Hand-over after the visit to the model-vehicle builder.

They make model helicopters, aircraft, cars and small robots, and need a mini digital metal-gear servo. It turns a control horn to the angle that the receiver commands and holds it there against the linkage. They will take 30,000 a year.

**Performance at 6 V**
- Stall torque 0.47 N m, which is a pull of 4.8 kg on a horn of 10 mm radius.
- 0.16 N m held continuously in air at 40 °C.
- 60° in 0.09 s, unloaded.
- 180° of commanded travel. A wrong command or a forced linkage must not turn it much further, and it must survive full torque against its end of travel.
- Free play at the horn no more than 2.5°.

**Electrical**
- 4.8 to 6.0 V from the receiver, no more than 2 A.
- Standard command pulse, 1,520 µs at neutral, at up to 333 Hz.
- Lead with a three-way socket of 2.54 mm pitch, in the order signal, plus, ground. It leaves low down at the output end and must take a 20 N tug or push.

**Fit**
- It drops into a cut-out of 36 x 15.6 mm in a thin frame. Servos stand side by side, so it may be nowhere wider than 15.6 mm.
- Four mounting points on 42.8 x 7.7 mm, taking rubber grommets that seat in 4.4 mm openings.
- No more than 23 mm below the mounting face, 15 mm above it, and 55 mm over the mounts.
- The customer's horns have the 25-tooth hobby spline, 5.95 mm across, and an M3 screw.
- Mass no more than 32 g.

**Use**
The linkage pulls sideways on the horn while the servo works, and the vehicles vibrate. Builders open their servos, so it should come apart with a screwdriver.

---

## What the horn asks of the inside

A pull of 4.8 kg is 47 N. On a 10 mm horn it gives the 0.47 N m stall torque and also pushes the output shaft sideways. The speed is 60° / 0.09 s = 667°/s, or 111 rpm.

I choose a 12 x 15 mm coreless motor, wound for 20,500 rpm and 4.9 mN m at 1.88 A. A ratio of 20,500 / 111 = 185 would just reach the speed once it runs steadily, with nothing spare for starting or friction. I take 139, which leaves them a quarter of the time. An 18,000 rpm winding in the same can, with 4.3 mN m, would then stall at only 0.44 N m.

The cut-out sets the body at 35.4 x 15.1 mm. A 12 mm can leaves 1.5 mm of wall on each side.

## Fitting 139:1 beside a 12 mm motor

| Choice | Taken | Alternative | Why it loses |
|---|---|---|---|
| Motor | upright under the gears | lying along the case | takes 15 mm of length instead of 12, and needs a right-angle mesh |
| Train | five meshes on three pins | four meshes of 9:31 | a 9.5 mm wheel on the pin 2.7 mm off centre reaches 7.5 mm; the width limit leaves 0.3 mm for the wall |
| Lower output bearing | inside the output gear | under it | adds 2.6 mm of height |
| Angle sensor | potentiometer under the output | magnet and Hall chip | the board lies 8.6 mm below the gear, so the magnet needs a long stem or the chip a second board |
| Middle case | aluminium | moulded plastic | insulates the motor |

The meshes are 10:22, 9:31, 15:25, 10:31 and 9:32, together 139.2:1. The first four have module 0.3, the last 0.4. The second and third meshes both have centres 5.925 mm apart, so the first gear shares a pin with gear B and needs no fourth pin.

Nine-tooth pinions would be undercut, so they get a profile shift of 0.5 or more. The mesh of gears B and C has a 25° pressure angle for stouter teeth.

## Torque through the train

- **Motor:** 4.9 mN m x 139.2 x 0.73 = 0.50 N m, against 0.47 needed. The 0.73 is an estimate for five greased meshes and four plain bores.
- **Last mesh:** 0.47 N m / 6.01 mm base radius = 78 N along the line of action, over 4.3 mm of shared face.
- **Pin C, 1.49 mm:** this force alone bends it by 78 x 2.2 x 4.25 / 6.45 = 113 N mm, or 350 MPa. Wheel C's 33 N makes it 380 MPa at most; hardened bearing steel yields above 1,500 MPa.
- **Output bearings:** their middles are 8.65 mm apart and the horn pulls 6.35 mm above the upper one. At worst the lower takes 78 x 6.9 / 8.65 + 47 x 6.35 / 8.65 = 97 N, against a static rating of 170 N. The upper also takes up to 97 N when both forces point the same way.

The output gear is 7075 aluminium, hard anodised on its teeth. The pinions on the three pins are hardened steel; the wheels and the lightly loaded motor pinion are brass.

## Stopping at 100°

A steel pin in the output gear meets two blocks in the top cover at ±100°, outside the ±90° command and inside the potentiometer's 220°. Its oblong head reaches past the upper bearing's way in and lands flat on 2 mm² of plastic. At stall that is 0.47 N m / 5.55 mm = 85 N, or 42 MPa.

## Getting the heat out

The cold winding has 6 V / 1.88 A = 3.2 Ω. The lasting 0.16 N m needs 0.16 / 0.50 x 1.88 = 0.6 A, so 0.6² x 3.2 = 1.2 W, or about 1.3 W with switching losses. Stall makes 11.3 W. The aluminium sleeve holds the can between its long walls with a 0.03 mm gap and carries heat to the outside. After 1.5 s of stall the controller is to fall back to 0.6 A.

## Pieces and how 30,000 a year are made

| Pieces | Material | Process | What it asks of the shape |
|---|---|---|---|
| Top cover, gear deck, bottom cover | PA6-GF30 | injection moulded | draft, walls near 0.9 mm, no side cores |
| Sleeve | aluminium 6063-T6 | extruded, sawn, milled, anodised | one section, one connected hollow |
| Motor pinion, first wheel, wheels A, B, C | brass C360 | turned, hobbed | room for the hob to run out |
| First pinion, pinions A, B, C | steel 42CrMo4 | turned, reamed, hobbed, hardened; A's spigot ground | bores finished before hardening |
| Output gear | aluminium 7075-T6 | turned, milled, broached, hobbed, hard anodised | groove where the spline ends; teeth cut thin for the coat |
| Stop pin | steel 23MnB4 | cold headed | short shank, simple head |
| Coupler | acetal | injection moulded | room for the gate's stub |
| Strain relief | TPU | moulded over the lead | parted along the lead |
| Control board | FR4 | etched, placed, reflowed | parts on one side |
| Pad, label | foam, PET | die-cut | flat |

Bought: motor, potentiometer, two shielded bearings (6 x 10 x 2.5 and 5 x 9 x 3), three ground pins, screws, lead and socket.

## Board and wires

The board lies beside the motor on four posts, under a foam pad squeezed from 4 to 2.8 mm. Four MOSFETs drive the motor. The controller is to wait 20 µs after a high side goes off before it turns on the same leg's low side, so the pair doesn't short the supply.

A bridge that fails shorted could still set the lead on fire, so a 2 A chip fuse sits in the board's plus line. It carries the 1.88 A of a stall and is specified to open within 5 s at 4 A. At that current a core of 26 AWG makes 4² x 0.13 = 2.1 W per metre and warms by an estimated 30 to 40 °C. This is to be tested with a shorted bridge.

The motor and potentiometer wires lie in loops, long enough to solder the board outside the sleeve. The strain relief's flange takes a pull to the sleeve's wall, and two buttresses of the bottom cover take a push.

## Building it up, and opening it again

1. Press the pins into the deck, add the sleeve, and glue in the motor with its pinion.
2. Grease and fit the first gear and gear A.
3. Wheel C lies between the output gear and the upper bearing, so gear C and the output go in together. Gear B and the top cover follow.
4. Turn it over. With the output at mid-travel, fit the potentiometer set to half its resistance, then its screw and the pad.
5. Lay in the soldered board and the strain relief, close the bottom cover, drive four screws and stick on the label.

Four screws open the case, and a fifth frees the potentiometer. The glued motor is replaced together with its deck.

## Check against the brief

| Target | Verdict |
|---|---|
| 0.47 N m stall | 0.50 estimated, only 6% over on a guessed 0.73 and before losses in bridge and lead, so not shown; to be tested, and the ratio raised if it falls short |
| 0.16 N m continuous at 40 °C | about 1.3 W of heat, more as the copper warms; to be tested |
| 60° in 0.09 s | 0.076 s estimated from a standstill, before friction; to be tested. 20,500 / 139.2 = 147 rpm takes 0.068 s at steady speed. The rotor's winding, about 1 g at 4.3 mm radius, has 18 g mm² of inertia and adds 18 g mm² x 2,150 rad/s / 4.9 mN m = 0.008 s. The other 0.014 s covers friction of up to 17% of the motor's stall torque |
| 180° travel, limited | stops at ±100°, met; the commanded ±90° is to be tested once the controller's program is written |
| Survives stall on the stops | 42 MPa on the blocks; moist PA6-GF30 bears about 100. The pin's shank sees 85 N x 1.2 mm / 0.33 mm³ = 310 MPa in bending, about 380 with the twist from the head's overhang, so its steel's strength must be specified; repeated impact to be tested |
| Free play 2.5° | 1.5 to 2° estimated; to be tested |
| 4.8 to 6 V, 2 A | 1.88 A at stall on 6 V. A reversal at full speed would draw up to twice that, 3.8 A, so the controller is to short the motor nearly to rest before driving it back, which slows reversals a little; to be tested before delivery, as is running at 4.8 V |
| Pulse, 333 Hz | to be tested; the controller's program is still to be written |
| Socket | met: three-way, 2.54 mm, signal, plus, ground; the lead leaves at the output end, 3.5 mm above the bottom |
| 20 N on the lead | tug: 1.6 MPa under the flange; push: 10 N x 3.3 mm / 0.51 mm³ = 65 MPa at each buttress's foot; to be tested |
| Cut-out and width | met, 35.4 x 15.1 mm. It goes in lead end first, tilted about 8°, so that the strain relief is through before the far edge enters |
| Mounting points | met, 4.4 mm holes on 42.8 x 7.7 mm |
| 23 below, 15 above, 55 over the mounts | met: 20.1, 13.2 and 49.2 mm |
| Spline and screw | met: 25 teeth, 5.95 mm, M3 |
| 32 g | 29 g budgeted: case with motor, board and lead 22.5, output 2.7, other moving parts 3.8; to be weighed |
| Sideways pull, vibration | up to 97 N on either output bearing; wear and loosening to be tested |
| Opens with a screwdriver | met: four cross-recess screws |

Open before release:
- Wheel C's brass flanks see an estimated 900 MPa or so at stall, and will probably wear first. C360 starts to yield at a contact pressure of about 530, and wheels A and B see nearly 800 too, so all three must become hardened steel, with new joints to their pinions.
- Moulded pin centres scatter, so an occasional train may bind and must be caught at the final test. The last mesh binds once its centres close by 0.025 / (2 tan 20°) = 0.034 mm; the mould must hold that, or the teeth be cut thinner.

Trade-offs I accept:
- Pin B sits only 1.2 mm deep in the deck, because the motor lies right below it.
- There are no seals against dust or water, and no brake without power.

design.py (build123d, millimetres) builds the pieces and their assembly, and ends with product, the parts list, where each made piece names the folder of its shop programs. Its other words: bodies: what moves as one, the first standing still; joins: how the copies of a body hold; joints: a tree, each at 0 in the pose drawn; couples: gears, screws, belts and cables; cables: drawn only; order: each copy with the way it comes from, and how far; show: about six seconds of the product at work; yearly: how many are made in a year; spec: the ratings, loads, sizes and flows of such a product; drives: what moves each axis; tools: tool points with their payload; tolerances: datums, sizes and fits that matter, by piece. Part 1 of 2:

FILE: design.py
"""Mini digital metal-gear servo: coreless motor, 139:1 spur train, potentiometer feedback, aluminium middle case."""

from collections import namedtuple
from functools import cache
from math import acos, atan2, copysign, cos, degrees, pi, radians, sin, sqrt, tan

from build123d import *


UP = (Align.CENTER, Align.CENTER, Align.MIN)
DOWN = (Align.CENTER, Align.CENTER, Align.MAX)


def polar(r, angle, centre=(0, 0)):
    return centre[0] + r * cos(radians(angle)), centre[1] + r * sin(radians(angle))


def heading(a, b):
    return degrees(atan2(b[1] - a[1], b[0] - a[0]))


def level(z):
    return Plane.XY.offset(z)


# ---- Case stack, the height of each layer from the bottom face up
CASE_L, CASE_W, CORNER_R = 35.4, 15.1, 0.9
BASE_H, SLEEVE_H, RIM_H = 1.9, 12.8, 1.6
SEAM_Z = BASE_H + SLEEVE_H + RIM_H  # joint of deck and top cover; both, and the gears, are measured from it
SCREW_PITCH = (31.2, 11.0)
SCREW_D, SCREW_L, SCREW_HEAD_D, SCREW_HEAD_H = 1.6, 22, 2.8, 0.9
SCREW_CLEAR_D, SCREW_PILOT_D = 1.8, 1.35
WALL, DRAFT, FIT, LEAD_IN = 0.9, 0.6, 0.05, 0.3
ROOT_R = 0.25  # inside corners of the mouldings

Gear = namedtuple("Gear", "module teeth shift topped thinned angle", defaults=(0, 0.015, 20))
FINE, COARSE = 0.3, 0.4
FAST_THINNED = 0.035  # the two fast meshes have more backlash, which the output hardly sees
STOUT_ANGLE = 25  # stouter teeth and flatter flanks for the most loaded brass wheel
HARD_COAT = 0.025  # hard anodising of the output gear: half grows outward, so that each tooth thickens by this much
MOTOR_PINION, WHEEL_1 = Gear(FINE, 10, 0.4, 0.1), Gear(FINE, 22, -0.2, thinned=FAST_THINNED)
PINION_1 = Gear(FINE, 9, 0.5, 0.1)
WHEEL_A, PINION_A = Gear(FINE, 31, -0.75, thinned=FAST_THINNED), Gear(FINE, 15, 0.2)
WHEEL_B, PINION_B = Gear(FINE, 25, -0.45, 0.15), Gear(FINE, 10, 0.4, 0.1, angle=STOUT_ANGLE)
WHEEL_C, PINION_C = Gear(FINE, 31, -0.2, angle=STOUT_ANGLE), Gear(COARSE, 9, 0.55, 0.15)
WHEEL_OUT = Gear(COARSE, 32, -0.65, 0.05, thinned=HARD_COAT + 0.01)


def tip_d(gear):
    return gear.module * (gear.teeth + 2 + 2 * (gear.shift - gear.topped))


def tip_r(gear):
    return tip_d(gear) / 2


def root_d(gear):
    return gear.module * (gear.teeth - 2.5 + 2 * gear.shift)


def centre_distance(pinion, wheel):
    return pinion.module * ((pinion.teeth + wheel.teeth) / 2 + pinion.shift + wheel.shift)


OUT_AT = (7.1, 0)
C_AT = polar(centre_distance(PINION_C, WHEEL_OUT), 190.4, OUT_AT)
B_AT = polar(centre_distance(PINION_B, WHEEL_C), 137.8, C_AT)
A_AT = polar(centre_distance(PINION_A, WHEEL_B), 213.5, B_AT)
MOTOR_AT = (B_AT[0] - sqrt(centre_distance(MOTOR_PINION, WHEEL_1) ** 2 - B_AT[1] ** 2), 0)

END_PLAY, TOP_PLAY, RUNNING_GAP = 0.05, 0.15, 0.25  # under a gear, over it, and from its tips to a wall
PRESS, BITE = 0.04, 0.09  # over its bore: a ground spigot, and one whose teeth or knurl cut their own way
PIN_D, PIN_C_D = 1.2, 1.5  # the gears' reamed bores
PIN_PLAY, PIN_GRIP = 0.01, 0.01  # the pins are ground so much under these, and pressed so tight into the deck; the cover traps their other ends
SOCKET_PLAY = 0.07  # of each pin in the cover, whose sockets stray from the deck's holes
PIN_A_Z, PIN_A_L = 3.6, 7.5
PIN_B_Z, PIN_B_L = 0.8, 10
PIN_C_Z, PIN_C_L = -1.7, 12
MOTOR_PINION_Z, MOTOR_PINION_L, MOTOR_PINION_BORE, MOTOR_PINION_MOUTH = 1.3, 1.6, 0.98, 0.2  # reamed, with a lead-in
WHEEL_1_Z, WHEEL_1_FACE, HUB_1_D, HUB_1_H, BORE_1_D = 2.05, 0.8, 4.4, 1.6, 3.0
WHEEL_A_Z, WHEEL_A_FACE, HUB_A_D, HUB_A_H, HUB_A_CHAMFER = 4.05, 0.9, 6.2, 3.65, 0.3
HOLLOW_A_D, HOLLOW_A_H, BORE_A_D = 4.2, 1.8, 3.0
PINION_A_FACE, SPIGOT_A_L = 2.0, 1.95
WHEEL_B_Z, WHEEL_B_FACE, RECESS_B_D, BORE_B_D = 8.4, 1.3, 5.8, 3.3
WHEEL_C_Z, WHEEL_C_FACE, RECESS_C_D, BORE_C_D = 6.1, 2.0, 7.6, 4.3
RECESS_H = 0.25
PINION_B_Z, PINION_C_Z = 5.8, 1.6
PINION_1_L = PINION_B_Z - END_PLAY - WHEEL_1_Z
PINION_A_Z = WHEEL_A_Z + HUB_A_H - SPIGOT_A_L
PINION_A_L = SPIGOT_A_L + PINION_A_FACE
PINION_B_L = WHEEL_B_Z + WHEEL_B_FACE - RECESS_H - PINION_B_Z
PINION_C_L = WHEEL_C_Z + WHEEL_C_FACE - RECESS_H - PINION_C_Z
EDGE = 0.1  # broken edges of the gear blanks

# ---- Output gear, heights above its underside
OUT_Z, OUT_FACE, OUT_L = 0.9, 5.0, 16.1
NECK_D, NECK_TOP, COLLAR_D, COLLAR_H = 6.0, 8.5, 6.4, 1.0  # collar under the bearing
UPPER_BORE, UPPER_D, UPPER_W = 6, 10, 2.5
LOWER_BORE, LOWER_D, LOWER_W, RECESS_DEPTH = 5, 9, 3, 2.6  # the lower bearing stands a little out of its recess
RING_T, RING_RELIEF = 0.45, 0.15
SHAFT_GRIP, RECESS_GRIP = 0.003, 0.006  # interference of the rings that turn; both are pressed home before the gear goes in
SEAT_PLAY, END_FLOAT = 0.01, 0.1  # the rings that stand slide into their moulded seats, and lie between shoulders
SPLINE_TEETH, SPLINE_D, SPLINE_ROOT_D, SPLINE_CHAMFER = 25, 5.95, 5.3, 0.5  # 25T hobby servo spline
RUNOUT_Z, RUNOUT_D, RUNOUT_R = 12.1, 5.2, 1.0  # the round groove in which its flutes end
HORN_THREAD, HORN_DRILL, HORN_THREAD_L, HORN_DRILL_L, HORN_CSK_D = 3, 2.5, 5.5, 7, 3.6  # M3 for the horn screw
HORN_R = 10
POCKET_D, POCKET_TOP, KEY_W, KEY_R = 3.8, 4.4, 2.0, 2.7  # keyhole for the coupler
STOP_R, STOP_ANGLE, STOP_HOLE_D, STOP_HOLE_L = 4.55, 100, 1.5, 1.85
STOP_SHANK_L, STOP_HEAD_D, STOP_HEAD_W, STOP_HEAD_H = 1.7, 3.7, 2.0, 2.2  # the oblong head's flanks meet the stops outside the upper bearing
STOP_TOE, STOP_HEEL = 1.55, STOP_R - COLLAR_D / 2 - FIT  # its heel passes close by the collar, which clocks the pin
STOP_SHANK_D = STOP_HOLE_D + BITE  # over its knurl, drawn plain
LOWER_Z = OUT_Z + RECESS_DEPTH - LOWER_W
UPPER_Z = OUT_Z + NECK_TOP

# ---- Top cover
EAR_Z, EAR_T, EAR_SPAN, EAR_R = 3.8, 2.0, 49.2, 1.5
EAR_HOLE_D, EAR_PITCH, EAR_SLOT_W = 4.4, (42.8, 7.7), 2.5  # mini servo mount, for rubber grommets
SHOULDER_END_Z, SHOULDER_Z, SHOULDER_X = 9.5, 12.4, (-8.9, 10.5)
ROOF_Z, ROOF_W, ROOF_X, ROOF_FOOT_X = 12.7, 13.5, (-13.8, 14.5), 16.1
PLATE_Z, PLATE_X = 13.2, (-11.2, -2.4)
LABEL_X, LABEL_L, LABEL_W, LABEL_R, LABEL_T, LABEL_RECESS = -6.8, 7.2, 12.0, 0.8, 0.15, 0.2
BOSS_D, BOSS_Z, SHAFT_HOLE_D = 12.4, 13.1, 6.3
BLEND_R, ROOF_BLEND_R, EAR_BLEND_R = 0.3, 0.2, 0.2
ROOM_L, ROOM_W, ROOM_R = 33.6, 13.45, 0.5
POST_R, PILOT_TOP, PIN_BOSS_D, STOP_BLOCK = 1.6, 9.0, 3.2, (3.5, 4.0)
CEILING_Z = ROOF_Z - WALL

# ---- Gear deck
FLOOR_Z, FLOOR_T, LIP_H, LIP_W, PAD_D = 0.3, 1.0, 0.7, 0.6, 3.0
DOME_X, DOME_R, DOME_END_X, DOME_W, DOME_Z = -10.45, 6.8, -16.1, 13.0, 3.9
CORING_D, CORING_TOP = 9.8, 3.1
POST_A_D, POST_B_D, POST_C_D = 3.6, 2.8, 3.0
SPIGOT_H, SPIGOT_T, SPIGOT_X, SPIGOT_PLAY = 0.8, 0.8, (-3.6, 13.6), 0.1  # tongues into the sleeve
DECK_BAY_X = (-2.6, 14.1)

# ---- Motor and potentiometer
MOTOR_D, MOTOR_L, MOTOR_Z, MOTOR_SHAFT_D = 12, 15, 0.3, 1.0
MOTOR_NOSE_D, MOTOR_NOSE_H, MOTOR_CAP_D, MOTOR_CAP_H = 4, 0.6, 10.4, 0.6
MOTOR_TAG_AT, MOTOR_TAG = (1.5, 3.2), (1.2, 0.3, 0.6)
MOTOR_POCKET_D = MOTOR_D + 0.02  # glued; it sets the first mesh
POT_D, POT_H, POT_SHAFT_D, POT_FLAT, POT_SOCKET_H = 9, 4.2, 2, 0.5, 2.8  # one flat, so far from the axis: the shaft enters one way only
POT_FLOAT = 0.1  # a side: the potentiometer centres itself in the coupler before its screw is tightened
POT_EAR_W, POT_EAR_X, POT_TAG_L, POT_TAG_Z, POT_TAG_PITCH = 5.4, -5.4, 0.9, -3.4, 1.9
POT_SCREW_X, POT_SCREW_L, POT_SCREW_HEAD_D = OUT_AT[0] + 6.25, 4, 4.8
POT_CLAMP = 0.1  # the screw's boss is so much short, so that the head always bears on the potentiometer
POT_Z = FLOOR_Z - FLOOR_T
FLAT_Z, FLAT_L = 3.3, 1.9
COUPLER_H, COUPLER_GRIP, COUPLER_MOUTH = 1.65, 0.08, 0.4  # grip: over its pocket, so that it closes on the shaft and leaves no play
COUPLER_Z = OUT_Z + POCKET_TOP - COUPLER_H
GATE_ROOM = 0.6  # the key ends so much short of its keyway, for the gate's stub
GATE_X = GATE_ROOM - KEY_R

# ---- Sleeve and bottom cover
SLEEVE_WALL, BAY_X, PORT_WALL, PORT_MOUTH, DIE_R = 1.15, -4.2, 0.9, 1.2, 0.4
BAY_W, BAY_END_X = CASE_W - 2 * SLEEVE_WALL, CASE_L / 2 - SLEEVE_WALL
MOTOR_BORE_D, CRADLE_MOUTH = MOTOR_D + 0.06, 0.4  # the cradle guides the motor square into the deck
BASE_FLOOR, NOTCH_L, NOTCH_H = 0.8, 3.7, 1.0
BOARD_POST_D, BOARD_POSTS = 1.8, [(x, y) for x in (-1.6, 11.6) for y in (-4.9, 4.9)]  # on bare corners of the board
PEG_D, PEG_H, PEG_HOLE_D, PEGS = 1.0, 1.4, 1.2, BOARD_POSTS[::3]  # two of the posts, across the corners, locate the board
MOTOR_STOP_D, MOTOR_STOP_R = 1.4, 2.5  # under the motor's cap, beside its shaft
BUTTRESS, BUTTRESS_Y = (1.6, 1.2), 2.9  # two stand behind the strain relief, beside the lead

# ---- Board, lead and plug, heights above the bottom face
BOARD_X, BOARD_L, BOARD_W, BOARD_T, BOARD_R, BOARD_Z = 5.2, 16.8, 12.4, 0.8, 1.0, 7.8
MOTOR_ROW_AT, MOTOR_ROW_PITCH, LEAD_ROW_X, LEAD_ROW_PITCH = (0.3, 1.75), 4.2, 11.2, 2.0
POT_ROW_AT, POT_ROW_PITCH = (3.6, 4.9), 1.8
WIRE_HOLE_D, LEAD_HOLE_D = 0.6, 0.8
MOTOR_WIRE_D, POT_WIRE_D, LOOP_Z, LOOP_R, LOOP_PITCH = 0.7, 0.5, 10.1, 4.7, 0.6  # the potentiometer's wires lie in a loop round the pad
FOAM_D, FOAM_T = 6.5, 4  # squeezed by 30 %
CORE_D, CORE_WEB, LEAD_Z = 1.4, 0.6, 3.5
RELIEF_L, RELIEF_W, RELIEF_H, RELIEF_NECK_W = 5.6, 6.0, 2.6, 5.4
RELIEF_FLANGE_T, RELIEF_FLANGE_W, RELIEF_FLANGE_H = 1.2, 7.0, 3.8  # it takes a pull on the lead to the sleeve's wall
RELIEF_SQUEEZE = 0.3  # of the neck by the bottom cover
RELIEF_IN_X = BAY_END_X - RELIEF_FLANGE_T
PLUG_X, PLUG_L, PLUG_W, PLUG_H, PLUG_PITCH = 92, 14, 7.8, 2.6, 2.54

# ---- Bands of the fits, under and over their sizes; the moulds' cores are tuned to them
PIN_HOLE_BAND, GEAR_BORE_BAND = (-0.032, 0.032), (0, 0.016)
BOSS_BAND, SEAT_BAND, MOTOR_BAND = (-0.06, 0.015), (-0.03, 0.065), (-0.02, 0.08)  # the bearings and the motor still slide in
COUPLER_BAND, COUPLER_HOLE_BAND = (-0.05, 0.02), (-0.032, 0.032)  # every coupler closes on its shaft


def teeth(gear):
    """Outline of involute teeth, one of them centred on +X; their tips run just past the blank."""
    alpha = radians(gear.angle)
    base, root, tip = gear.module * gear.teeth / 2 * cos(alpha), root_d(gear) / 2, tip_r(gear) + 0.01
    start = max(base, root)
    flank = []
    for r in (start + (tip - start) * f for f in (0, 0.15, 0.4, 0.7, 1)):
        roll = acos(base / r)
        half = (pi / 2 + 2 * gear.shift * tan(alpha) - gear.thinned / gear.module) / gear.teeth + tan(alpha) - alpha - tan(roll) + roll
        flank.append((r, degrees(half)))
    pitch, foot = 360 / gear.teeth, flank[0][1]
    edges = []
    for at in (k * pitch for k in range(gear.teeth)):
        rise, fall = ([polar(r, at + side * half) for r, half in flank] for side in (-1, 1))
        edges += [Edge.make_spline(rise), Edge.make_three_point_arc(rise[-1], polar(tip, at), fall[-1]), Edge.make_spline(fall[::-1])]
        edges.append(Edge.make_three_point_arc(polar(root, at + foot), polar(root, at + pitch / 2), polar(root, at + pitch - foot)))
        if base > root:
            edges += [Edge.make_line(polar(root, at - foot), rise[0]), Edge.make_line(fall[0], polar(root, at + foot))]
    return Face(Wire(edges))


def edges_at(part, z):
    return part.edges().filter_by(Plane.XY).filter_by_position(Axis.Z, z - 0.01, z + 0.01)


def corner_blocks(r):
    """Plan of the four corners, each reaching r past its screw."""
    reach = 4
    with BuildSketch() as plan:
        with GridLocations(SCREW_PITCH[0] + reach, SCREW_PITCH[1] + reach, 2, 2):
            RectangleRounded(reach + 2 * r, reach + 2 * r, r)
    return plan.sketch


def spigot_plan():
    """The two tongues that enter the sleeve along its long walls."""
    with BuildSketch() as plan:
        with Locations((sum(SPIGOT_X) / 2, 0)), GridLocations(0, BAY_W - 2 * SPIGOT_PLAY - SPIGOT_T, 1, 2):
            Rectangle(SPIGOT_X[1] - SPIGOT_X[0], SPIGOT_T)
    return plan.sketch


def shoulder_profile(drop=0):
    """Side view of the top cover's long walls."""
    end, run = CASE_L / 2, 1
    rise = [(SHOULDER_Z - SHOULDER_END_Z) / (end - abs(x)) for x in SHOULDER_X]
    with BuildSketch(Plane.XZ) as side:
        Polygon((-end - run, -1), (end + run, -1), (end + run, SHOULDER_END_Z - run * rise[1] - drop), (SHOULDER_X[1], SHOULDER_Z - drop),
                (SHOULDER_X[0], SHOULDER_Z - drop), (-end - run, SHOULDER_END_Z - run * rise[0] - drop), align=None)
    return side.sketch


@cache
def cover_skin():
    """The top cover as a solid body."""
    with BuildPart() as skin:
        with BuildSketch(level(EAR_Z)):
            RectangleRounded(CASE_L, CASE_W, CORNER_R)
        extrude(amount=PLATE_Z - EAR_Z, taper=DRAFT)
        extrude(shoulder_profile(), amount=CASE_W, both=True, mode=Mode.INTERSECT)
        rim = [e for e in skin.edges() if e.bounding_box().min.Z > EAR_Z + 1]
        fillet([e for e in rim if e.bounding_box().size.Y < CASE_W / 2 or e.center().Z < SHOULDER_Z - 1], BLEND_R)
        # roof with the label platform
        with BuildPart() as roof:
            with BuildSketch(Plane.XZ):
                Polygon((-ROOF_FOOT_X, SHOULDER_END_Z), (ROOF_FOOT_X, SHOULDER_END_Z), (ROOF_X[1], ROOF_Z), (PLATE_X[1], ROOF_Z), (PLATE_X[1], PLATE_Z),
                        (PLATE_X[0], PLATE_Z), (PLATE_X[0], ROOF_Z), (ROOF_X[0], ROOF_Z), align=None)
            extrude(amount=ROOF_W / 2, both=True)
            hollows = [e for e in roof.edges().filter_by(Axis.Y) if abs(e.center().Z - ROOF_Z) < 0.01 and min(abs(e.center().X - x) for x in PLATE_X) < 0.01]
            fillet([e for e in roof.edges() if e.center().Z > SHOULDER_END_Z + 0.01 and e not in hollows], ROOF_BLEND_R)
        with BuildPart() as boss:
            with Locations((*OUT_AT, SHOULDER_Z)):
                Cylinder(BOSS_D / 2, BOSS_Z - SHOULDER_Z, align=UP)
            fillet(boss.edges().sort_by(Axis.Z)[-1], ROOF_BLEND_R)
        with BuildSketch(level(PLATE_Z)):
            with Locations((LABEL_X, 0)):
                RectangleRounded(LABEL_L + 0.4, LABEL_W + 0.4, 0.3)
        extrude(amount=-LABEL_RECESS, mode=Mode.SUBTRACT)
        # mounting ears
        with BuildPart() as ears:
            with BuildSketch(level(EAR_Z)):
                RectangleRounded(EAR_SPAN, CASE_W, EAR_R)
            extrude(amount=EAR_T, taper=DRAFT)
            with BuildSketch(level(EAR_Z)) as eyes:
                with GridLocations(*EAR_PITCH, 2, 2):
                    Circle(EAR_HOLE_D / 2)
                with GridLocations(EAR_SPAN, EAR_PITCH[1], 2, 2):
                    Rectangle(EAR_SPAN - EAR_PITCH[0], EAR_SLOT_W)
                fillet([v for v in eyes.vertices() if abs(v.X) < EAR_SPAN / 2], BLEND_R)
            extrude(amount=EAR_T, mode=Mode.SUBTRACT)
            fillet(edges_at(ears, EAR_Z + EAR_T), EAR_BLEND_R)
        with BuildSketch(Plane.XZ):  # blend of each ear into its end wall
            root_x = CASE_L / 2 - (EAR_T + 2 * BLEND_R) * tan(radians(DRAFT))
            with Locations((0, EAR_Z + EAR_T)):
                Rectangle(2 * (root_x + BLEND_R), 2 * BLEND_R)
            with Locations([(side * (root_x + BLEND_R), EAR_Z + EAR_T + BLEND_R) for side in (1, -1)]):
                Circle(BLEND_R, mode=Mode.SUBTRACT)
        extrude(amount=CASE_W / 2 - CORNER_R, both=True)
        # skirt, drafted the other way below the parting line
        with BuildSketch(-level(EAR_Z)):
            RectangleRounded(CASE_L, CASE_W, CORNER_R)
        extrude(amount=EAR_Z, taper=DRAFT)
        chamfer(skin.edges().group_by(Axis.Z)[0], EDGE)
    return skin.part


def hanging(plan, foot):
    """A drafted boss or rib that hangs from the roof down to foot."""
    with BuildPart() as boss:
        with BuildSketch(-level(ROOF_Z)):
            add(mirror(plan, Plane.XZ, mode=Mode.PRIVATE))
        extrude(amount=ROOF_Z - foot, taper=DRAFT)
    return boss.part


@cache
def cover_room():
    """The room inside the top cover, with its posts, seats and stops left standing."""
    sockets = [(A_AT, PIN_D, PINION_A_Z + PINION_A_L, PIN_A_Z + PIN_A_L), (B_AT, PIN_D, PINION_B_Z + PINION_B_L, PIN_B_Z + PIN_B_L),
               (C_AT, PIN_C_D, PINION_C_Z + PINION_C_L, PIN_C_Z + PIN_C_L)]
    stop_z = OUT_Z + OUT_FACE + RUNNING_GAP
    with BuildSketch() as stops:  # each face lies flat against a flank of the stop pin's head; the draft takes back FIT
        for side in (1, -1):
            with Locations(Location(OUT_AT, side * STOP_ANGLE)), Locations((STOP_R, side * (STOP_HEAD_W / 2 - FIT + STOP_BLOCK[1] / 2))):
                Rectangle(*STOP_BLOCK, align=(Align.MIN, Align.CENTER))
        with Locations(C_AT, (C_AT[0], -C_AT[1])):
            Circle(tip_r(WHEEL_C) + RUNNING_GAP, mode=Mode.SUBTRACT)
    with BuildSketch() as seat:
        with Locations(OUT_AT):
            Circle(UPPER_D / 2 + WALL)
    with BuildSketch() as tie:
        with Locations(Location(C_AT, heading(C_AT, OUT_AT))):
            Rectangle(3, WALL, align=(Align.MIN, Align.CENTER))
    standing = [hanging(corner_blocks(POST_R + 0.1), LIP_H), hanging(stops.sketch, stop_z), hanging(seat.sketch, UPPER_Z), hanging(tie.sketch, UPPER_Z)]
    for at, _, gear_top, _ in sockets:
        with BuildSketch() as boss:
            with Locations(at):
                Circle(PIN_BOSS_D / 2)
        standing.append(hanging(boss.sketch, gear_top + TOP_PLAY))
    with BuildPart() as room:
        with BuildSketch():
            RectangleRounded(ROOM_L, ROOM_W, ROOM_R)
        extrude(amount=ROOF_Z, taper=DRAFT)
        extrude(shoulder_profile(WALL + 0.1), amount=CASE_W, both=True, mode=Mode.INTERSECT)
        fillet([e for e in room.edges() if e.bounding_box().min.Z > EAR_Z and e.bounding_box().size.Y < ROOM_W / 2], ROOT_R)
        with BuildSketch(Plane.XZ):
            Polygon((-ROOF_FOOT_X + 2, SHOULDER_END_Z), (ROOF_FOOT_X - 1.5, SHOULDER_END_Z), (ROOF_X[1] - WALL, CEILING_Z), (ROOF_X[0] + WALL, CEILING_Z), align=None)
        extrude(amount=ROOF_W / 2 - WALL + 0.2, both=True)
        fillet(edges_at(room, CEILING_Z), ROOT_R)
        # the long walls are eased beside the two wheels that come near them
        for at, wheel, top in ((B_AT, WHEEL_B, WHEEL_B_Z + WHEEL_B_FACE + TOP_PLAY + RUNNING_GAP), (OUT_AT, WHEEL_OUT, stop_z)):
            with Locations(at):
                Cone(tip_r(wheel) + RUNNING_GAP + FIT, tip_r(wheel) + RUNNING_GAP, top, align=UP)
        add(standing, mode=Mode.SUBTRACT)
        # bearing seat, its way in between the stops, and the relief over the inner ring
        with BuildSketch(Plane.XZ.shift_origin((OUT_AT[0], 0, 0))):
            r, top = (UPPER_D + SEAT_PLAY) / 2, UPPER_Z + UPPER_W + END_FLOAT
            Polygon((0, stop_z), (r + 0.12, stop_z), (r + 0.09, UPPER_Z), (r, UPPER_Z + LEAD_IN), (r, top), (r - RING_T, top), (r - RING_T, top + RING_RELIEF),
                    (SHAFT_HOLE_D / 2, top + RING_RELIEF), (SHAFT_HOLE_D / 2, BOSS_Z), (0, BOSS_Z), align=None)
        revolve(axis=Axis((*OUT_AT, 0), (0, 0, 1)))
        for at, d, gear_top, pin_top in sockets:
            with Locations((*at, gear_top + TOP_PLAY)):
                Cylinder((d - PIN_PLAY + SOCKET_PLAY) / 2, pin_top + 0.1 - gear_top, align=UP)
                Cone(d / 2 + 0.2, d / 2 - 0.1, LEAD_IN, align=UP)
        with Locations((0, 0, LIP_H)), GridLocations(*SCREW_PITCH, 2, 2):
            Cylinder(SCREW_PILOT_D / 2, PILOT_TOP - LIP_H, align=UP)
            Cone(SCREW_CLEAR_D / 2, SCREW_PILOT_D / 2 - 0.1, 0.5, align=UP)
    return room.part


def make_top_cover():
    with BuildPart() as cover:
        add(cover_skin())
        add(cover_room(), mode=Mode.SUBTRACT)
    return cover.part


def make_label():
    with BuildPart() as label:
        with BuildSketch():
            RectangleRounded(LABEL_L, LABEL_W, LABEL_R)
        extrude(amount=LABEL_T)
    return label.part


def pinion_pocket():
    """The deck's pocket for the motor's nose and pinion; it opens sideways toward the first wheel."""
    with BuildPart() as pocket:
        with Locations((*MOTOR_AT, MOTOR_Z)):
            Cone(tip_r(MOTOR_PINION) + RUNNING_GAP + 2 * FIT, tip_r(MOTOR_PINION) + RUNNING_GAP, CORING_TOP - MOTOR_Z, align=UP)
    return pocket.part


def make_gear_deck():
    hump_z, well_r = MOTOR_Z + WALL, tip_r(WHEEL_1) + RUNNING_GAP
    lip_l, lip_w = ROOM_L - 2 * FIT, ROOM_W - 2 * FIT
    with BuildPart() as deck:
        with BuildSketch(level(-RIM_H)):
            RectangleRounded(CASE_L, CASE_W, CORNER_R)
        extrude(amount=RIM_H)
        chamfer(deck.edges().group_by(Axis.Z)[-1], EDGE)
        # locating lip, floor and screw pads
        with BuildSketch():
            RectangleRounded(lip_l, lip_w, ROOM_R)
        extrude(amount=LIP_H)
        chamfer(deck.edges().group_by(Axis.Z)[-1], 0.15)
        with BuildSketch(level(FLOOR_Z)):
            Rectangle(lip_l - 2 * LIP_W, lip_w - 2 * LIP_W)
            with GridLocations(*SCREW_PITCH, 2, 2):
                Circle(PAD_D / 2, mode=Mode.SUBTRACT)
        extrude(amount=LIP_H, mode=Mode.SUBTRACT)
        fillet(edges_at(deck, FLOOR_Z).filter_by(GeomType.LINE), ROOT_R)
        # roof over the motor's face
        with BuildSketch(level(FLOOR_Z)):
            with Locations(MOTOR_AT):
                Circle(MOTOR_POCKET_D / 2 + WALL)
            Rectangle(-2 * DOME_END_X - 1, DOME_W - 0.2, mode=Mode.INTERSECT)
            add(corner_blocks(POST_R + 0.4), mode=Mode.SUBTRACT)
        extrude(amount=hump_z - FLOOR_Z)
        # raised boss over the motor pinion, with the well for the first wheel
        with BuildPart() as dome:
            with BuildSketch(level(FLOOR_Z)):
                with Locations((DOME_X, 0)):
                    Circle(DOME_R)
                Rectangle(-2 * DOME_END_X, DOME_W, mode=Mode.INTERSECT)
                add(corner_blocks(POST_R + 0.2), mode=Mode.SUBTRACT)
            extrude(amount=DOME_Z - FLOOR_Z, taper=DRAFT)
            chamfer(edges_at(dome, DOME_Z), 0.15)
            with Locations((*B_AT, hump_z)):
                Cone(well_r, well_r + FIT, DOME_Z - hump_z, align=UP, mode=Mode.SUBTRACT)
        # underside: bay, tongues, potentiometer socket and bosses
        with BuildSketch(level(-RIM_H)):
            with Locations((sum(DECK_BAY_X) / 2, 0)):
                RectangleRounded(DECK_BAY_X[1] - DECK_BAY_X[0], BAY_W - 2 * (SPIGOT_PLAY + SPIGOT_T), ROOM_R)
        extrude(amount=RIM_H + POT_Z, mode=Mode.SUBTRACT)
        fillet(edges_at(deck, POT_Z), ROOT_R)
        with BuildSketch(level(-RIM_H)):
            add(spigot_plan())
        extrude(amount=-SPIGOT_H)
        chamfer([e for e in deck.edges().group_by(Axis.Z)[0] if abs(e.center().Y) > BAY_W / 2 - 2 * SPIGOT_PLAY], LEAD_IN)
        with BuildSketch(level(POT_Z)):
            with Locations(OUT_AT):
                Circle(POT_D / 2 + POT_FLOAT + WALL)
                Rectangle(POT_D, POT_EAR_W + 2 * POT_FLOAT, align=(Align.MAX, Align.CENTER), mode=Mode.SUBTRACT)
        extrude(amount=-POT_SOCKET_H)
        with Locations((POT_SCREW_X, 0, POT_Z)):
            Cone(POST_R, POST_R + 0.06, POT_H - POT_CLAMP, align=DOWN)
        with Locations((*OUT_AT, POT_Z)):
            Cone(POT_D / 2 + POT_FLOAT + 0.08, POT_D / 2 + POT_FLOAT, POT_H, align=DOWN, mode=Mode.SUBTRACT)
        with Locations((POT_SCREW_X, 0, POT_Z - POT_H)):
            Cylinder(SCREW_PILOT_D / 2, POT_SCREW_L + 0.5, align=UP, mode=Mode.SUBTRACT)
        with Locations((*C_AT, POT_Z)):
            Cylinder(POST_C_D / 2, POT_Z - PIN_C_Z + WALL, align=DOWN)
        # motor pocket and the coring above it
        with Locations((*MOTOR_AT, MOTOR_Z)):
            Cylinder(MOTOR_POCKET_D / 2, MOTOR_Z + RIM_H, align=DOWN, mode=Mode.SUBTRACT)
        with Locations((*MOTOR_AT, -RIM_H)):
            Cone(MOTOR_POCKET_D / 2 + 0.2, MOTOR_POCKET_D / 2 - 0.1, LEAD_IN, align=UP, mode=Mode.SUBTRACT)
        with BuildSketch(level(MOTOR_Z)):
            with Locations(MOTOR_AT):
                Circle(CORING_D / 2)
            with Locations(B_AT):
                Circle(well_r + WALL, mode=Mode.SUBTRACT)
        extrude(amount=CORING_TOP - MOTOR_Z, mode=Mode.SUBTRACT)
        add(pinion_pocket(), mode=Mode.SUBTRACT)
        # posts of the three gear pins
        for at, post_d, foot, gear_z, pin_d, pin_z in ((A_AT, POST_A_D, DOME_Z, PINION_A_Z, PIN_D, PIN_A_Z), (B_AT, POST_B_D, hump_z, WHEEL_1_Z, PIN_D, PIN_B_Z),
                                                       (C_AT, POST_C_D, FLOOR_Z, PINION_C_Z, PIN_C_D, PIN_C_Z)):
            with Locations((*at, gear_z - END_PLAY)):
                Cylinder(post_d / 2, gear_z - END_PLAY - foot, align=DOWN)
                Cylinder((pin_d - PIN_PLAY - PIN_GRIP) / 2, gear_z - END_PLAY - pin_z, align=DOWN, mode=Mode.SUBTRACT)
                Cone(pin_d / 2 - 0.1, pin_d / 2 + 0.15, 0.25, align=DOWN, mode=Mode.SUBTRACT)
        # hollow boss of the lower bearing
        with BuildSketch(Plane.XZ.shift_origin((OUT_AT[0], 0, 0))):
            r, top = (LOWER_BORE - SEAT_PLAY) / 2, LOWER_Z + LOWER_W - 0.1
            Polygon((0, FLOOR_Z), (r + RING_T - FIT, FLOOR_Z), (r + RING_T - FIT, LOWER_Z), (r, LOWER_Z), (r, top - LEAD_IN), (r - LEAD_IN, top), (0, top), align=None)
        revolve(axis=Axis((*OUT_AT, 0), (0, 0, 1)))
        with Locations((*OUT_AT, POT_Z)):
            Cone(POT_SHAFT_D / 2 + 0.4, POT_SHAFT_D / 2 + 0.3, top - POT_Z, align=UP, mode=Mode.SUBTRACT)
        with Locations((0, 0, LIP_H)), GridLocations(*SCREW_PITCH, 2, 2):
            Cylinder(SCREW_CLEAR_D / 2, LIP_H + RIM_H, align=DOWN, mode=Mode.SUBTRACT)
    return deck.part


@cache
def sleeve_section(bore_d=MOTOR_BORE_D):
    """The extrusion: motor cradle, electronics bay and four open screw channels."""
    screw_x, screw_y = (p / 2 for p in SCREW_PITCH)
    with BuildSketch() as void:
        with Locations(((BAY_X + screw_x) / 2, 0)):
            Rectangle(screw_x - BAY_X, BAY_W)
        with Locations((screw_x, 0)):
            Rectangle(2 * (BAY_END_X - screw_x), 2 * screw_y)
        with Locations((screw_x, screw_y), (screw_x, -screw_y)):
            Circle(SCREW_CLEAR_D / 2 + PORT_WALL, mode=Mode.SUBTRACT)
            Circle(SCREW_CLEAR_D / 2)
        with Locations(Location((screw_x, screw_y), 225), Location((screw_x, -screw_y), 135)):
            Rectangle(3, PORT_MOUTH, align=(Align.MIN, Align.CENTER))
        with Locations(MOTOR_AT):
            Circle(bore_d / 2)
        with Locations((-screw_x, 0)):
            SlotCenterToCenter(2 * screw_y, SCREW_CLEAR_D, rotation=90)
        fillet([v for v in void.vertices() if -screw_x < v.X < 0 and abs(v.Y) < screw_y - 1 or abs(v.X - BAY_X) < 0.01], DIE_R)
    with BuildSketch() as section:
        RectangleRounded(CASE_L, CASE_W, CORNER_R)
        add(void.sketch, mode=Mode.SUBTRACT)
    return section.sketch


def make_sleeve():
    with BuildPart() as sleeve:
        extrude(sleeve_section(), amount=SLEEVE_H, dir=(0, 0, 1))
        chamfer([e for z in (0, -1) for e in sleeve.faces().sort_by(Axis.Z)[z].outer_wire().edges()], EDGE)
        with Locations(MOTOR_AT):
            Cone(MOTOR_BORE_D / 2 + CRADLE_MOUTH, MOTOR_BORE_D / 2 - CRADLE_MOUTH, 2 * CRADLE_MOUTH, align=UP, mode=Mode.SUBTRACT)
        with Locations((CASE_L / 2, 0, 0)):
            Box(3 * SLEEVE_WALL, RELIEF_NECK_W, LEAD_Z + RELIEF_H / 2 - BASE_H, align=UP, mode=Mode.SUBTRACT)
    return sleeve.part


def make_bottom_cover():
    notch_r = NOTCH_L - (CASE_L - SCREW_PITCH[0]) / 2
    with BuildPart() as base:
        with BuildSketch():
            RectangleRounded(CASE_L, CASE_W, CORNER_R)
        extrude(amount=BASE_H)
        extrude(corner_blocks(notch_r), amount=NOTCH_H, mode=Mode.SUBTRACT)
        chamfer(base.edges().group_by(Axis.Z)[0], EDGE)
        # tray, tongues and posts
        with BuildSketch(level(BASE_FLOOR)) as tray:
            Rectangle(2 * BAY_END_X, SCREW_PITCH[1])
            add(corner_blocks(notch_r + BASE_FLOOR), mode=Mode.SUBTRACT)
            fillet(tray.vertices().group_by(lambda v: abs(v.Y))[-1] + tray.vertices().group_by(lambda v: abs(v.X))[-1], DIE_R)
        extrude(amount=BASE_H, mode=Mode.SUBTRACT)
        fillet(edges_at(base, BASE_FLOOR), ROOT_R)
        with BuildSketch(level(BASE_H)):
            add(spigot_plan())
        extrude(amount=SPIGOT_H)
        chamfer([e for e in base.edges().group_by(Axis.Z)[-1] if abs(e.center().Y) > BAY_W / 2 - 2 * SPIGOT_PLAY], LEAD_IN)
        with Locations((CASE_L / 2, 0, BASE_H)):
            Box(SLEEVE_WALL, RELIEF_NECK_W - 2 * SPIGOT_PLAY, LEAD_Z - RELIEF_H / 2 + RELIEF_SQUEEZE - BASE_H, align=(Align.MAX, Align.CENTER, Align.MIN))
        with BuildSketch(level(BASE_FLOOR)):
            with Locations((RELIEF_IN_X - FIT, 0)), GridLocations(0, 2 * BUTTRESS_Y, 1, 2):
                Rectangle(*BUTTRESS, align=(Align.MAX, Align.CENTER))
        extrude(amount=LEAD_Z - RELIEF_H / 2 + RELIEF_FLANGE_H - BASE_FLOOR, taper=DRAFT)
        chamfer(base.edges().group_by(Axis.Z)[-1].sort_by(Axis.X)[-2:], 2 * LEAD_IN)
        with Locations([Location((x, y, BASE_FLOOR), copysign(90, y)) for x, y in BOARD_POSTS]):
            Cone(BOARD_POST_D / 2 + 0.07, BOARD_POST_D / 2, BOARD_Z - BASE_FLOOR, align=UP)
        with Locations([(*at, BOARD_Z) for at in PEGS]):
            Cylinder(PEG_D / 2, PEG_H, align=UP)
        chamfer(base.edges().group_by(Axis.Z)[-1], LEAD_IN)
        with Locations((*polar(MOTOR_STOP_R, 180, MOTOR_AT), BASE_FLOOR)):
            Cylinder(MOTOR_STOP_D / 2, SEAM_Z + MOTOR_Z - MOTOR_L - RUNNING_GAP - BASE_FLOOR, align=UP)
        with Locations((0, 0, NOTCH_H)), GridLocations(*SCREW_PITCH, 2, 2):
            Cylinder(SCREW_CLEAR_D / 2, BASE_H - NOTCH_H, align=UP, mode=Mode.SUBTRACT)
    return base.part


# ---- Gears: a turned blank, given as (radius, height) round its half section, and hobbed teeth

def hobbed(blank, gear, face):
    """Revolves the blank and cuts the teeth from its underside up to face."""
    outline = teeth(gear)
    with BuildPart() as part:
        with BuildSketch(Plane.XZ):
            Polygon(*blank, align=None)
        revolve(axis=Axis.Z)
        with BuildSketch():
            Circle(tip_r(gear) + 1)
            add(outline, mode=Mode.SUBTRACT)
        extrude(amount=face, mode=Mode.SUBTRACT)
    return part.part


def pinion_blank(gear, length, bore_d, spigot_d, spigot_l, tight=BITE):
    """Spigot up. Where the teeth run through, their turned-down ends bite into the wheel."""
    r, s, b = tip_r(gear), (spigot_d + tight) / 2, bore_d / 2
    return [(b, 0), (r - EDGE, 0), (r, EDGE), (r, length - spigot_l), (s, length - spigot_l), (s, length - EDGE), (s - EDGE, length), (b, length)]


def dished_blank(gear, face, bore_d, recess_d):
    r, b, c = tip_r(gear), bore_d / 2, recess_d / 2
    return [(b + EDGE, 0), (r, 0), (r, face - EDGE), (r - EDGE, face), (c, face), (c - RECESS_H, face - RECESS_H), (b, face - RECESS_H), (b, EDGE)]


MOTOR_PINION_BLANK = [(MOTOR_PINION_BORE / 2 + MOTOR_PINION_MOUTH, 0), (tip_r(MOTOR_PINION), 0), (tip_r(MOTOR_PINION), MOTOR_PINION_L - EDGE),
                      (tip_r(MOTOR_PINION) - EDGE, MOTOR_PINION_L), (MOTOR_PINION_BORE / 2, MOTOR_PINION_L), (MOTOR_PINION_BORE / 2, MOTOR_PINION_MOUTH)]
WHEEL_1_BLANK = [(BORE_1_D / 2, 0), (tip_r(WHEEL_1), 0), (tip_r(WHEEL_1), WHEEL_1_FACE), (HUB_1_D / 2, WHEEL_1_FACE), (HUB_1_D / 2, HUB_1_H - EDGE),
                 (HUB_1_D / 2 - EDGE, HUB_1_H), (BORE_1_D / 2, HUB_1_H)]
WHEEL_A_BLANK = [(HOLLOW_A_D / 2, 0), (tip_r(WHEEL_A), 0), (tip_r(WHEEL_A), WHEEL_A_FACE), (HUB_A_D / 2, WHEEL_A_FACE), (HUB_A_D / 2, HUB_A_H - HUB_A_CHAMFER),
                 (HUB_A_D / 2 - HUB_A_CHAMFER, HUB_A_H), (BORE_A_D / 2, HUB_A_H), (BORE_A_D / 2, HOLLOW_A_H), (HOLLOW_A_D / 2, HOLLOW_A_H)]
WHEEL_B_BLANK = dished_blank(WHEEL_B, WHEEL_B_FACE, BORE_B_D, RECESS_B_D)
WHEEL_C_BLANK = dished_blank(WHEEL_C, WHEEL_C_FACE, BORE_C_D, RECESS_C_D)
PINION_1_BLANK = pinion_blank(PINION_1, PINION_1_L, PIN_D, BORE_1_D, HUB_1_H)
PINION_A_BLANK = pinion_blank(PINION_A, PINION_A_L, PIN_D, BORE_A_D, SPIGOT_A_L, PRESS)
PINION_B_BLANK = pinion_blank(PINION_B, PINION_B_L, PIN_D, BORE_B_D, WHEEL_B_FACE - RECESS_H)
PINION_C_BLANK = pinion_blank(PINION_C, PINION_C_L, PIN_C_D, BORE_C_D, WHEEL_C_FACE - RECESS_H)


def make_motor_pinion():
    return hobbed(MOTOR_PINION_BLANK, MOTOR_PINION, MOTOR_PINION_L)


def make_first_wheel():
    return hobbed(WHEEL_1_BLANK, WHEEL_1, WHEEL_1_FACE)


def make_wheel_a():
    return hobbed(WHEEL_A_BLANK, WHEEL_A, WHEEL_A_FACE)


def make_wheel_b():
    return hobbed(WHEEL_B_BLANK, WHEEL_B, WHEEL_B_FACE)


def make_wheel_c():
    return hobbed(WHEEL_C_BLANK, WHEEL_C, WHEEL_C_FACE)


def make_first_pinion():
    return hobbed(PINION_1_BLANK, PINION_1, PINION_1_L)


def make_pinion_a():
    return hobbed(PINION_A_BLANK, PINION_A, PINION_A_FACE)


def make_pinion_b():
    return hobbed(PINION_B_BLANK, PINION_B, PINION_B_L)


def make_pinion_c():
    return hobbed(PINION_C_BLANK, PINION_C, PINION_C_L)


SEAT_R, RECESS_R = (UPPER_BORE + SHAFT_GRIP) / 2, (LOWER_D - RECESS_GRIP) / 2
OUT_OUTSIDE = [(tip_r(WHEEL_OUT) - 2 * EDGE, 0), (tip_r(WHEEL_OUT), 2 * EDGE), (tip_r(WHEEL_OUT), OUT_FACE - 2 * EDGE), (tip_r(WHEEL_OUT) - 2 * EDGE, OUT_FACE),
               (NECK_D / 2, OUT_FACE), (NECK_D / 2, NECK_TOP - COLLAR_H), (COLLAR_D / 2, NECK_TOP - COLLAR_H), (COLLAR_D / 2, NECK_TOP),
               (SEAT_R, NECK_TOP), (SEAT_R, NECK_TOP + UPPER_W), (SPLINE_D / 2, NECK_TOP + UPPER_W + LEAD_IN),
               (SPLINE_D / 2, OUT_L - SPLINE_CHAMFER), (SPLINE_D / 2 - SPLINE_CHAMFER, OUT_L)]
OUT_RECESS = [(0, RECESS_DEPTH + RING_RELIEF), (RECESS_R - RING_T, RECESS_DEPTH + RING_RELIEF), (RECESS_R - RING_T, RECESS_DEPTH), (RECESS_R, RECESS_DEPTH),
              (RECESS_R, 2 * EDGE), (RECESS_R + 2 * EDGE, 0)]


def drilled(d, depth):
    """A blind hole with its 118 degree point, from z = 0 downward."""
    with BuildPart() as hole:
        with BuildSketch(Plane.XZ):
            Polygon((0, 0), (0, -depth - d / 2 / tan(radians(59))), (d / 2, -depth), (d / 2, 0), align=None)
        revolve(axis=Axis.Z)
    return hole.part


def serration():
    """Corners of the spline's section: 90 degree flutes, carried on until they meet."""
    half = 180 / SPLINE_TEETH
    radii = SPLINE_ROOT_D / 2, SPLINE_ROOT_D / 2 / (cos(radians(half)) - sin(radians(half)))
    return [polar(radii[k % 2], k * half) for k in range(2 * SPLINE_TEETH)]


def keyhole(over=0):
    """Plan of the coupler's pocket; its key points away from the stop pin."""
    with BuildSketch() as plan:
        Circle((POCKET_D + over) / 2)
        with Locations((-KEY_R / 2, 0)):
            SlotOverall(KEY_R + over, KEY_W + over)
    return plan.sketch


def make_output_gear():
    body, horn_hole = hobbed([*OUT_OUTSIDE, (0, OUT_L), *OUT_RECESS], WHEEL_OUT, OUT_FACE), drilled(HORN_DRILL, HORN_DRILL_L)
    with BuildPart() as gear:
        add(body)
        with Locations((0, 0, RUNOUT_Z)):
            Torus(RUNOUT_D / 2 + RUNOUT_R, RUNOUT_R, mode=Mode.SUBTRACT)
        with BuildSketch(level(RUNOUT_Z)):
            Circle(SPLINE_D)
            Polygon(*serration(), align=None, mode=Mode.SUBTRACT)
        extrude(amount=OUT_L - RUNOUT_Z, mode=Mode.SUBTRACT)
        with Locations((0, 0, OUT_L)):
            add(horn_hole, mode=Mode.SUBTRACT)
            Cylinder(HORN_THREAD / 2, HORN_THREAD_L, align=DOWN, mode=Mode.SUBTRACT)
            Cone(0, HORN_CSK_D / 2, HORN_CSK_D / 2, align=DOWN, mode=Mode.SUBTRACT)
        with Locations((STOP_R, 0, OUT_FACE)):
            Cylinder(STOP_HOLE_D / 2, STOP_HOLE_L, align=DOWN, mode=Mode.SUBTRACT)
        extrude(keyhole(), amount=POCKET_TOP, mode=Mode.SUBTRACT)
    return gear.part


STOP_PIN_PROFILE = [(0, -STOP_SHANK_L), (STOP_SHANK_D / 2 - 0.15, -STOP_SHANK_L), (STOP_SHANK_D / 2, -STOP_SHANK_L + 0.25), (STOP_SHANK_D / 2, 0),
                    (STOP_HEAD_D / 2, 0), (STOP_HEAD_D / 2, STOP_HEAD_H - 0.2), (STOP_HEAD_D / 2 - 0.2, STOP_HEAD_H), (0, STOP_HEAD_H)]
STOP_FLATS = [(x, side * STOP_HEAD_W / 2) for x, side in ((-STOP_HEEL, 1), (-STOP_HEEL, -1), (STOP_TOE, -1), (STOP_TOE, 1))]

def make_stop_pin():
    with BuildPart() as pin:
        with BuildSketch(Plane.XZ):
            Polygon(*STOP_PIN_PROFILE, align=None)
        revolve(axis=Axis.Z)
        with BuildSketch():
            Polygon(*STOP_FLATS, align=None)
        extrude(amount=STOP_HEAD_H, both=True, mode=Mode.INTERSECT)
    return pin.part


def flatted_shaft():
    """Section of the potentiometer's shaft at its flat."""
    with BuildSketch() as section:
        Circle(POT_SHAFT_D / 2)
        with Locations((POT_FLAT, 0)):
            Rectangle(POT_SHAFT_D, POT_SHAFT_D, align=(Align.MIN, Align.CENTER), mode=Mode.SUBTRACT)
    return section.sketch


def make_coupler():
    """Keys the potentiometer's shaft into the output gear; the funnel at its mouth turns the flat into line."""
    with BuildPart() as coupler:
        extrude(keyhole(COUPLER_GRIP), amount=COUPLER_H)
        split(bisect_by=Plane.YZ.offset(GATE_X))
        chamfer(coupler.edges().group_by(Axis.Z)[-1], 0.2)
        extrude(flatted_shaft(), amount=COUPLER_H, mode=Mode.SUBTRACT)
        chamfer(coupler.faces().sort_by(Axis.Z)[0].inner_wires()[0].edges(), COUPLER_MOUTH)
    return coupler.part


def lead_section():
    """Three cores and the web between them."""
    with BuildSketch() as section:
        Rectangle(2 * CORE_D, CORE_WEB)
        with GridLocations(CORE_D, 0, 3, 1):
            Circle(CORE_D / 2)
    return section.sketch


def make_strain_relief():
    """Moulded over the lead, to whose insulation it bonds. Origin: on the lead's middle, at the sleeve's outer face."""
    with BuildPart() as relief:
        for start, length, width, height in ((0, RELIEF_L, RELIEF_W, RELIEF_H), (-SLEEVE_WALL, SLEEVE_WALL, RELIEF_NECK_W, RELIEF_H),
                                             (-SLEEVE_WALL - RELIEF_FLANGE_T, RELIEF_FLANGE_T, RELIEF_FLANGE_W, RELIEF_FLANGE_H)):
            with BuildSketch(Plane.YZ.offset(start)):
                with Locations((0, (height - RELIEF_H) / 2)):
                    RectangleRounded(width, height, BLEND_R)
                add(lead_section(), mode=Mode.SUBTRACT)
            extrude(amount=length)
    return relief.part


def make_foam_pad():
    with BuildPart() as pad:
        Cylinder(FOAM_D / 2, FOAM_T, align=UP)
    return pad.part


# Solder holes, in the servo's x and y
MOTOR_HOLES = [(MOTOR_ROW_AT[0], MOTOR_ROW_AT[1] + side * MOTOR_ROW_PITCH / 2) for side in (1, -1)]
POT_HOLES = [(POT_ROW_AT[0] + k * POT_ROW_PITCH, POT_ROW_AT[1]) for k in (1, 0, -1)]
LEAD_HOLES = [(LEAD_ROW_X, k * LEAD_ROW_PITCH) for k in (1, 0, -1)]


def make_control_board():
    """Fitted with its parts downward."""
    with BuildPart() as board:
        with BuildSketch():
            RectangleRounded(BOARD_L, BOARD_W, BOARD_R)
            for holes, d in ((MOTOR_HOLES + POT_HOLES, WIRE_HOLE_D), (LEAD_HOLES, LEAD_HOLE_D), (PEGS, PEG_HOLE_D)):
                with Locations([(x - BOARD_X, -y) for x, y in holes]):
                    Circle(d / 2, mode=Mode.SUBTRACT)
        extrude(amount=BOARD_T)
    return board.part


# ---- Bought parts

def make_motor():
    """Its cap is open behind the shaft, so that an anvil takes the force while the pinion is pressed on."""
    with BuildPart() as motor:
        Cylinder(MOTOR_D / 2, MOTOR_L - MOTOR_CAP_H, align=DOWN)
        fillet(motor.edges().sort_by(Axis.Z)[-1], BLEND_R)
        Cylinder(MOTOR_CAP_D / 2, MOTOR_L, align=DOWN)
        Cylinder(MOTOR_NOSE_D / 2, MOTOR_NOSE_H, align=UP)
        with Locations([(MOTOR_TAG_AT[0], side * MOTOR_TAG_AT[1], -MOTOR_L) for side in (1, -1)]):
            Box(*MOTOR_TAG, align=DOWN)
        with Locations((0, 0, MOTOR_NOSE_H)):
            Cylinder(MOTOR_SHAFT_D / 2 + 0.02, MOTOR_NOSE_H + MOTOR_L, align=DOWN, mode=Mode.SUBTRACT)
    return motor.part


def make_motor_shaft():
    top = MOTOR_PINION_Z + MOTOR_PINION_L - MOTOR_Z
    with BuildPart() as shaft:
        with Locations((0, 0, top)):
            Cylinder(MOTOR_SHAFT_D / 2, top + MOTOR_L - 0.2, align=DOWN)
        chamfer(shaft.edges().sort_by(Axis.Z)[-1], EDGE)
    return shaft.part


def make_potentiometer():
    with BuildPart() as pot:
        Cylinder(POT_D / 2, POT_H, align=DOWN)
        chamfer(pot.edges().sort_by(Axis.Z)[-1], LEAD_IN)
        with Locations((POT_EAR_X, 0, -POT_H)):
            Box(-POT_EAR_X, POT_EAR_W, POT_H - 1, align=(Align.MIN, Align.CENTER, Align.MIN))
        with Locations((POT_EAR_X, 0, POT_TAG_Z)), GridLocations(0, POT_TAG_PITCH, 1, 3):
            Box(POT_TAG_L, 0.9, 0.3, align=(Align.MAX, Align.CENTER, Align.CENTER))
        Cylinder(POT_SHAFT_D / 2 + 0.02, POT_H - 1, align=DOWN, mode=Mode.SUBTRACT)
    return pot.part


def make_potentiometer_shaft():
    with BuildPart() as shaft:
        with Locations((0, 0, FLAT_Z - POT_Z)):
            Cylinder(POT_SHAFT_D / 2, FLAT_Z - POT_Z + POT_H - 1.05, align=DOWN)
        with BuildSketch(level(FLAT_Z - POT_Z)):
            add(flatted_shaft())
        extrude(amount=FLAT_L)
        chamfer(shaft.edges().group_by(Axis.Z)[-1], LEAD_IN)
    return shaft.part


def inner_ring(bore, width):
    with BuildPart() as ring:
        Cylinder(bore / 2 + RING_T, width, align=UP)
        Cylinder(bore / 2, width, align=UP, mode=Mode.SUBTRACT)
        chamfer(ring.edges().filter_by(GeomType.CIRCLE).group_by(SortBy.RADIUS)[0], EDGE)
    return ring.part


def outer_ring(bore, d, width):
    """With its shields, which lie below the faces and are rolled into a groove at their rim."""
    with BuildPart() as ring:
        Cylinder(d / 2, width, align=UP)
        chamfer(ring.edges().filter_by(GeomType.CIRCLE), EDGE)
        with Locations((0, 0, 0), (0, 0, width)):
            Cylinder(d / 2 - RING_T, 0.9, mode=Mode.SUBTRACT)
        with Locations((0, 0, width / 2)):
            Cylinder(d / 2 - 2 * RING_T, width - 0.3)
        fillet(edges_at(ring, 0.15) + edges_at(ring, width - 0.15), 0.2)
        Cylinder(bore / 2 + RING_T + 0.02, width, align=UP, mode=Mode.SUBTRACT)
    return ring.part


def make_upper_inner_ring():
    return inner_ring(UPPER_BORE, UPPER_W)


def make_upper_outer_ring():
    return outer_ring(UPPER_BORE, UPPER_D, UPPER_W)


def make_lower_inner_ring():
    return inner_ring(LOWER_BORE, LOWER_W)


def make_lower_outer_ring():
    return outer_ring(LOWER_BORE, LOWER_D, LOWER_W)


def gear_pin(bore, length):
    with BuildPart() as pin:
        Cylinder((bore - PIN_PLAY) / 2, length, align=UP)
        chamfer(pin.edges().filter_by(GeomType.CIRCLE), 0.15)
    return pin.part


def make_pin_a():
    return gear_pin(PIN_D, PIN_A_L)


def make_pin_b():
    return gear_pin(PIN_D, PIN_B_L)


def make_pin_c():
    return gear_pin(PIN_C_D, PIN_C_L)


def pan_screw(length, head_d):
    with BuildPart() as screw:
        Cylinder(head_d / 2, SCREW_HEAD_H, align=UP)
        fillet(screw.edges().sort_by(Axis.Z)[-1], 0.5)
        Cylinder(SCREW_D / 2, length, align=DOWN)
        chamfer(screw.edges().sort_by(Axis.Z)[0], LEAD_IN)
        with BuildSketch(level(SCREW_HEAD_H)):
            Rectangle(1.6, 0.4)
            Rectangle(0.4, 1.6)
        extrude(amount=-0.6, mode=Mode.SUBTRACT)
    return screw.part


def make_case_screw():
    return pan_screw(SCREW_L, SCREW_HEAD_D)


def make_potentiometer_screw():
    return pan_screw(POT_SCREW_L, POT_SCREW_HEAD_D)


def make_plug():
    """Origin: under the end where the cores enter. The bevelled edges are its key."""
    with BuildPart() as plug:
        Box(PLUG_L, PLUG_W, PLUG_H, align=(Align.MIN, Align.CENTER, Align.MIN))
        chamfer(plug.edges().filter_by(Axis.X).group_by(Axis.Z)[-1], 0.5)
        with Locations((0, 0, PLUG_H / 2)), GridLocations(0, PLUG_PITCH, 1, 3):
            Box(1, 1.7, 1.7, mode=Mode.SUBTRACT)
        with Locations((PLUG_L, 0, PLUG_H / 2)), GridLocations(0, PLUG_PITCH, 1, 3):
            Box(12, 0.9, 0.9, mode=Mode.SUBTRACT)
        with Locations((PLUG_L / 2 - 1, 0, PLUG_H)), GridLocations(0, PLUG_PITCH, 1, 3):
            Box(3, 1.4, 0.8, mode=Mode.SUBTRACT)
    return plug.part


def seat(at, z, turn=0):
    """A place on one of the upright axes, z above the seam."""
    return Location((*at, SEAM_Z + z), (0, 0, turn))


def meshed(pinion, at, wheel, wheel_at):
    """The pinion's angle at which it meshes with a wheel that stands at 0."""
    way = heading(at, wheel_at)
    return way + (way + 180 + 180 / wheel.teeth) * wheel.teeth / pinion.teeth


FLIP = Rotation(180, 0, 0)
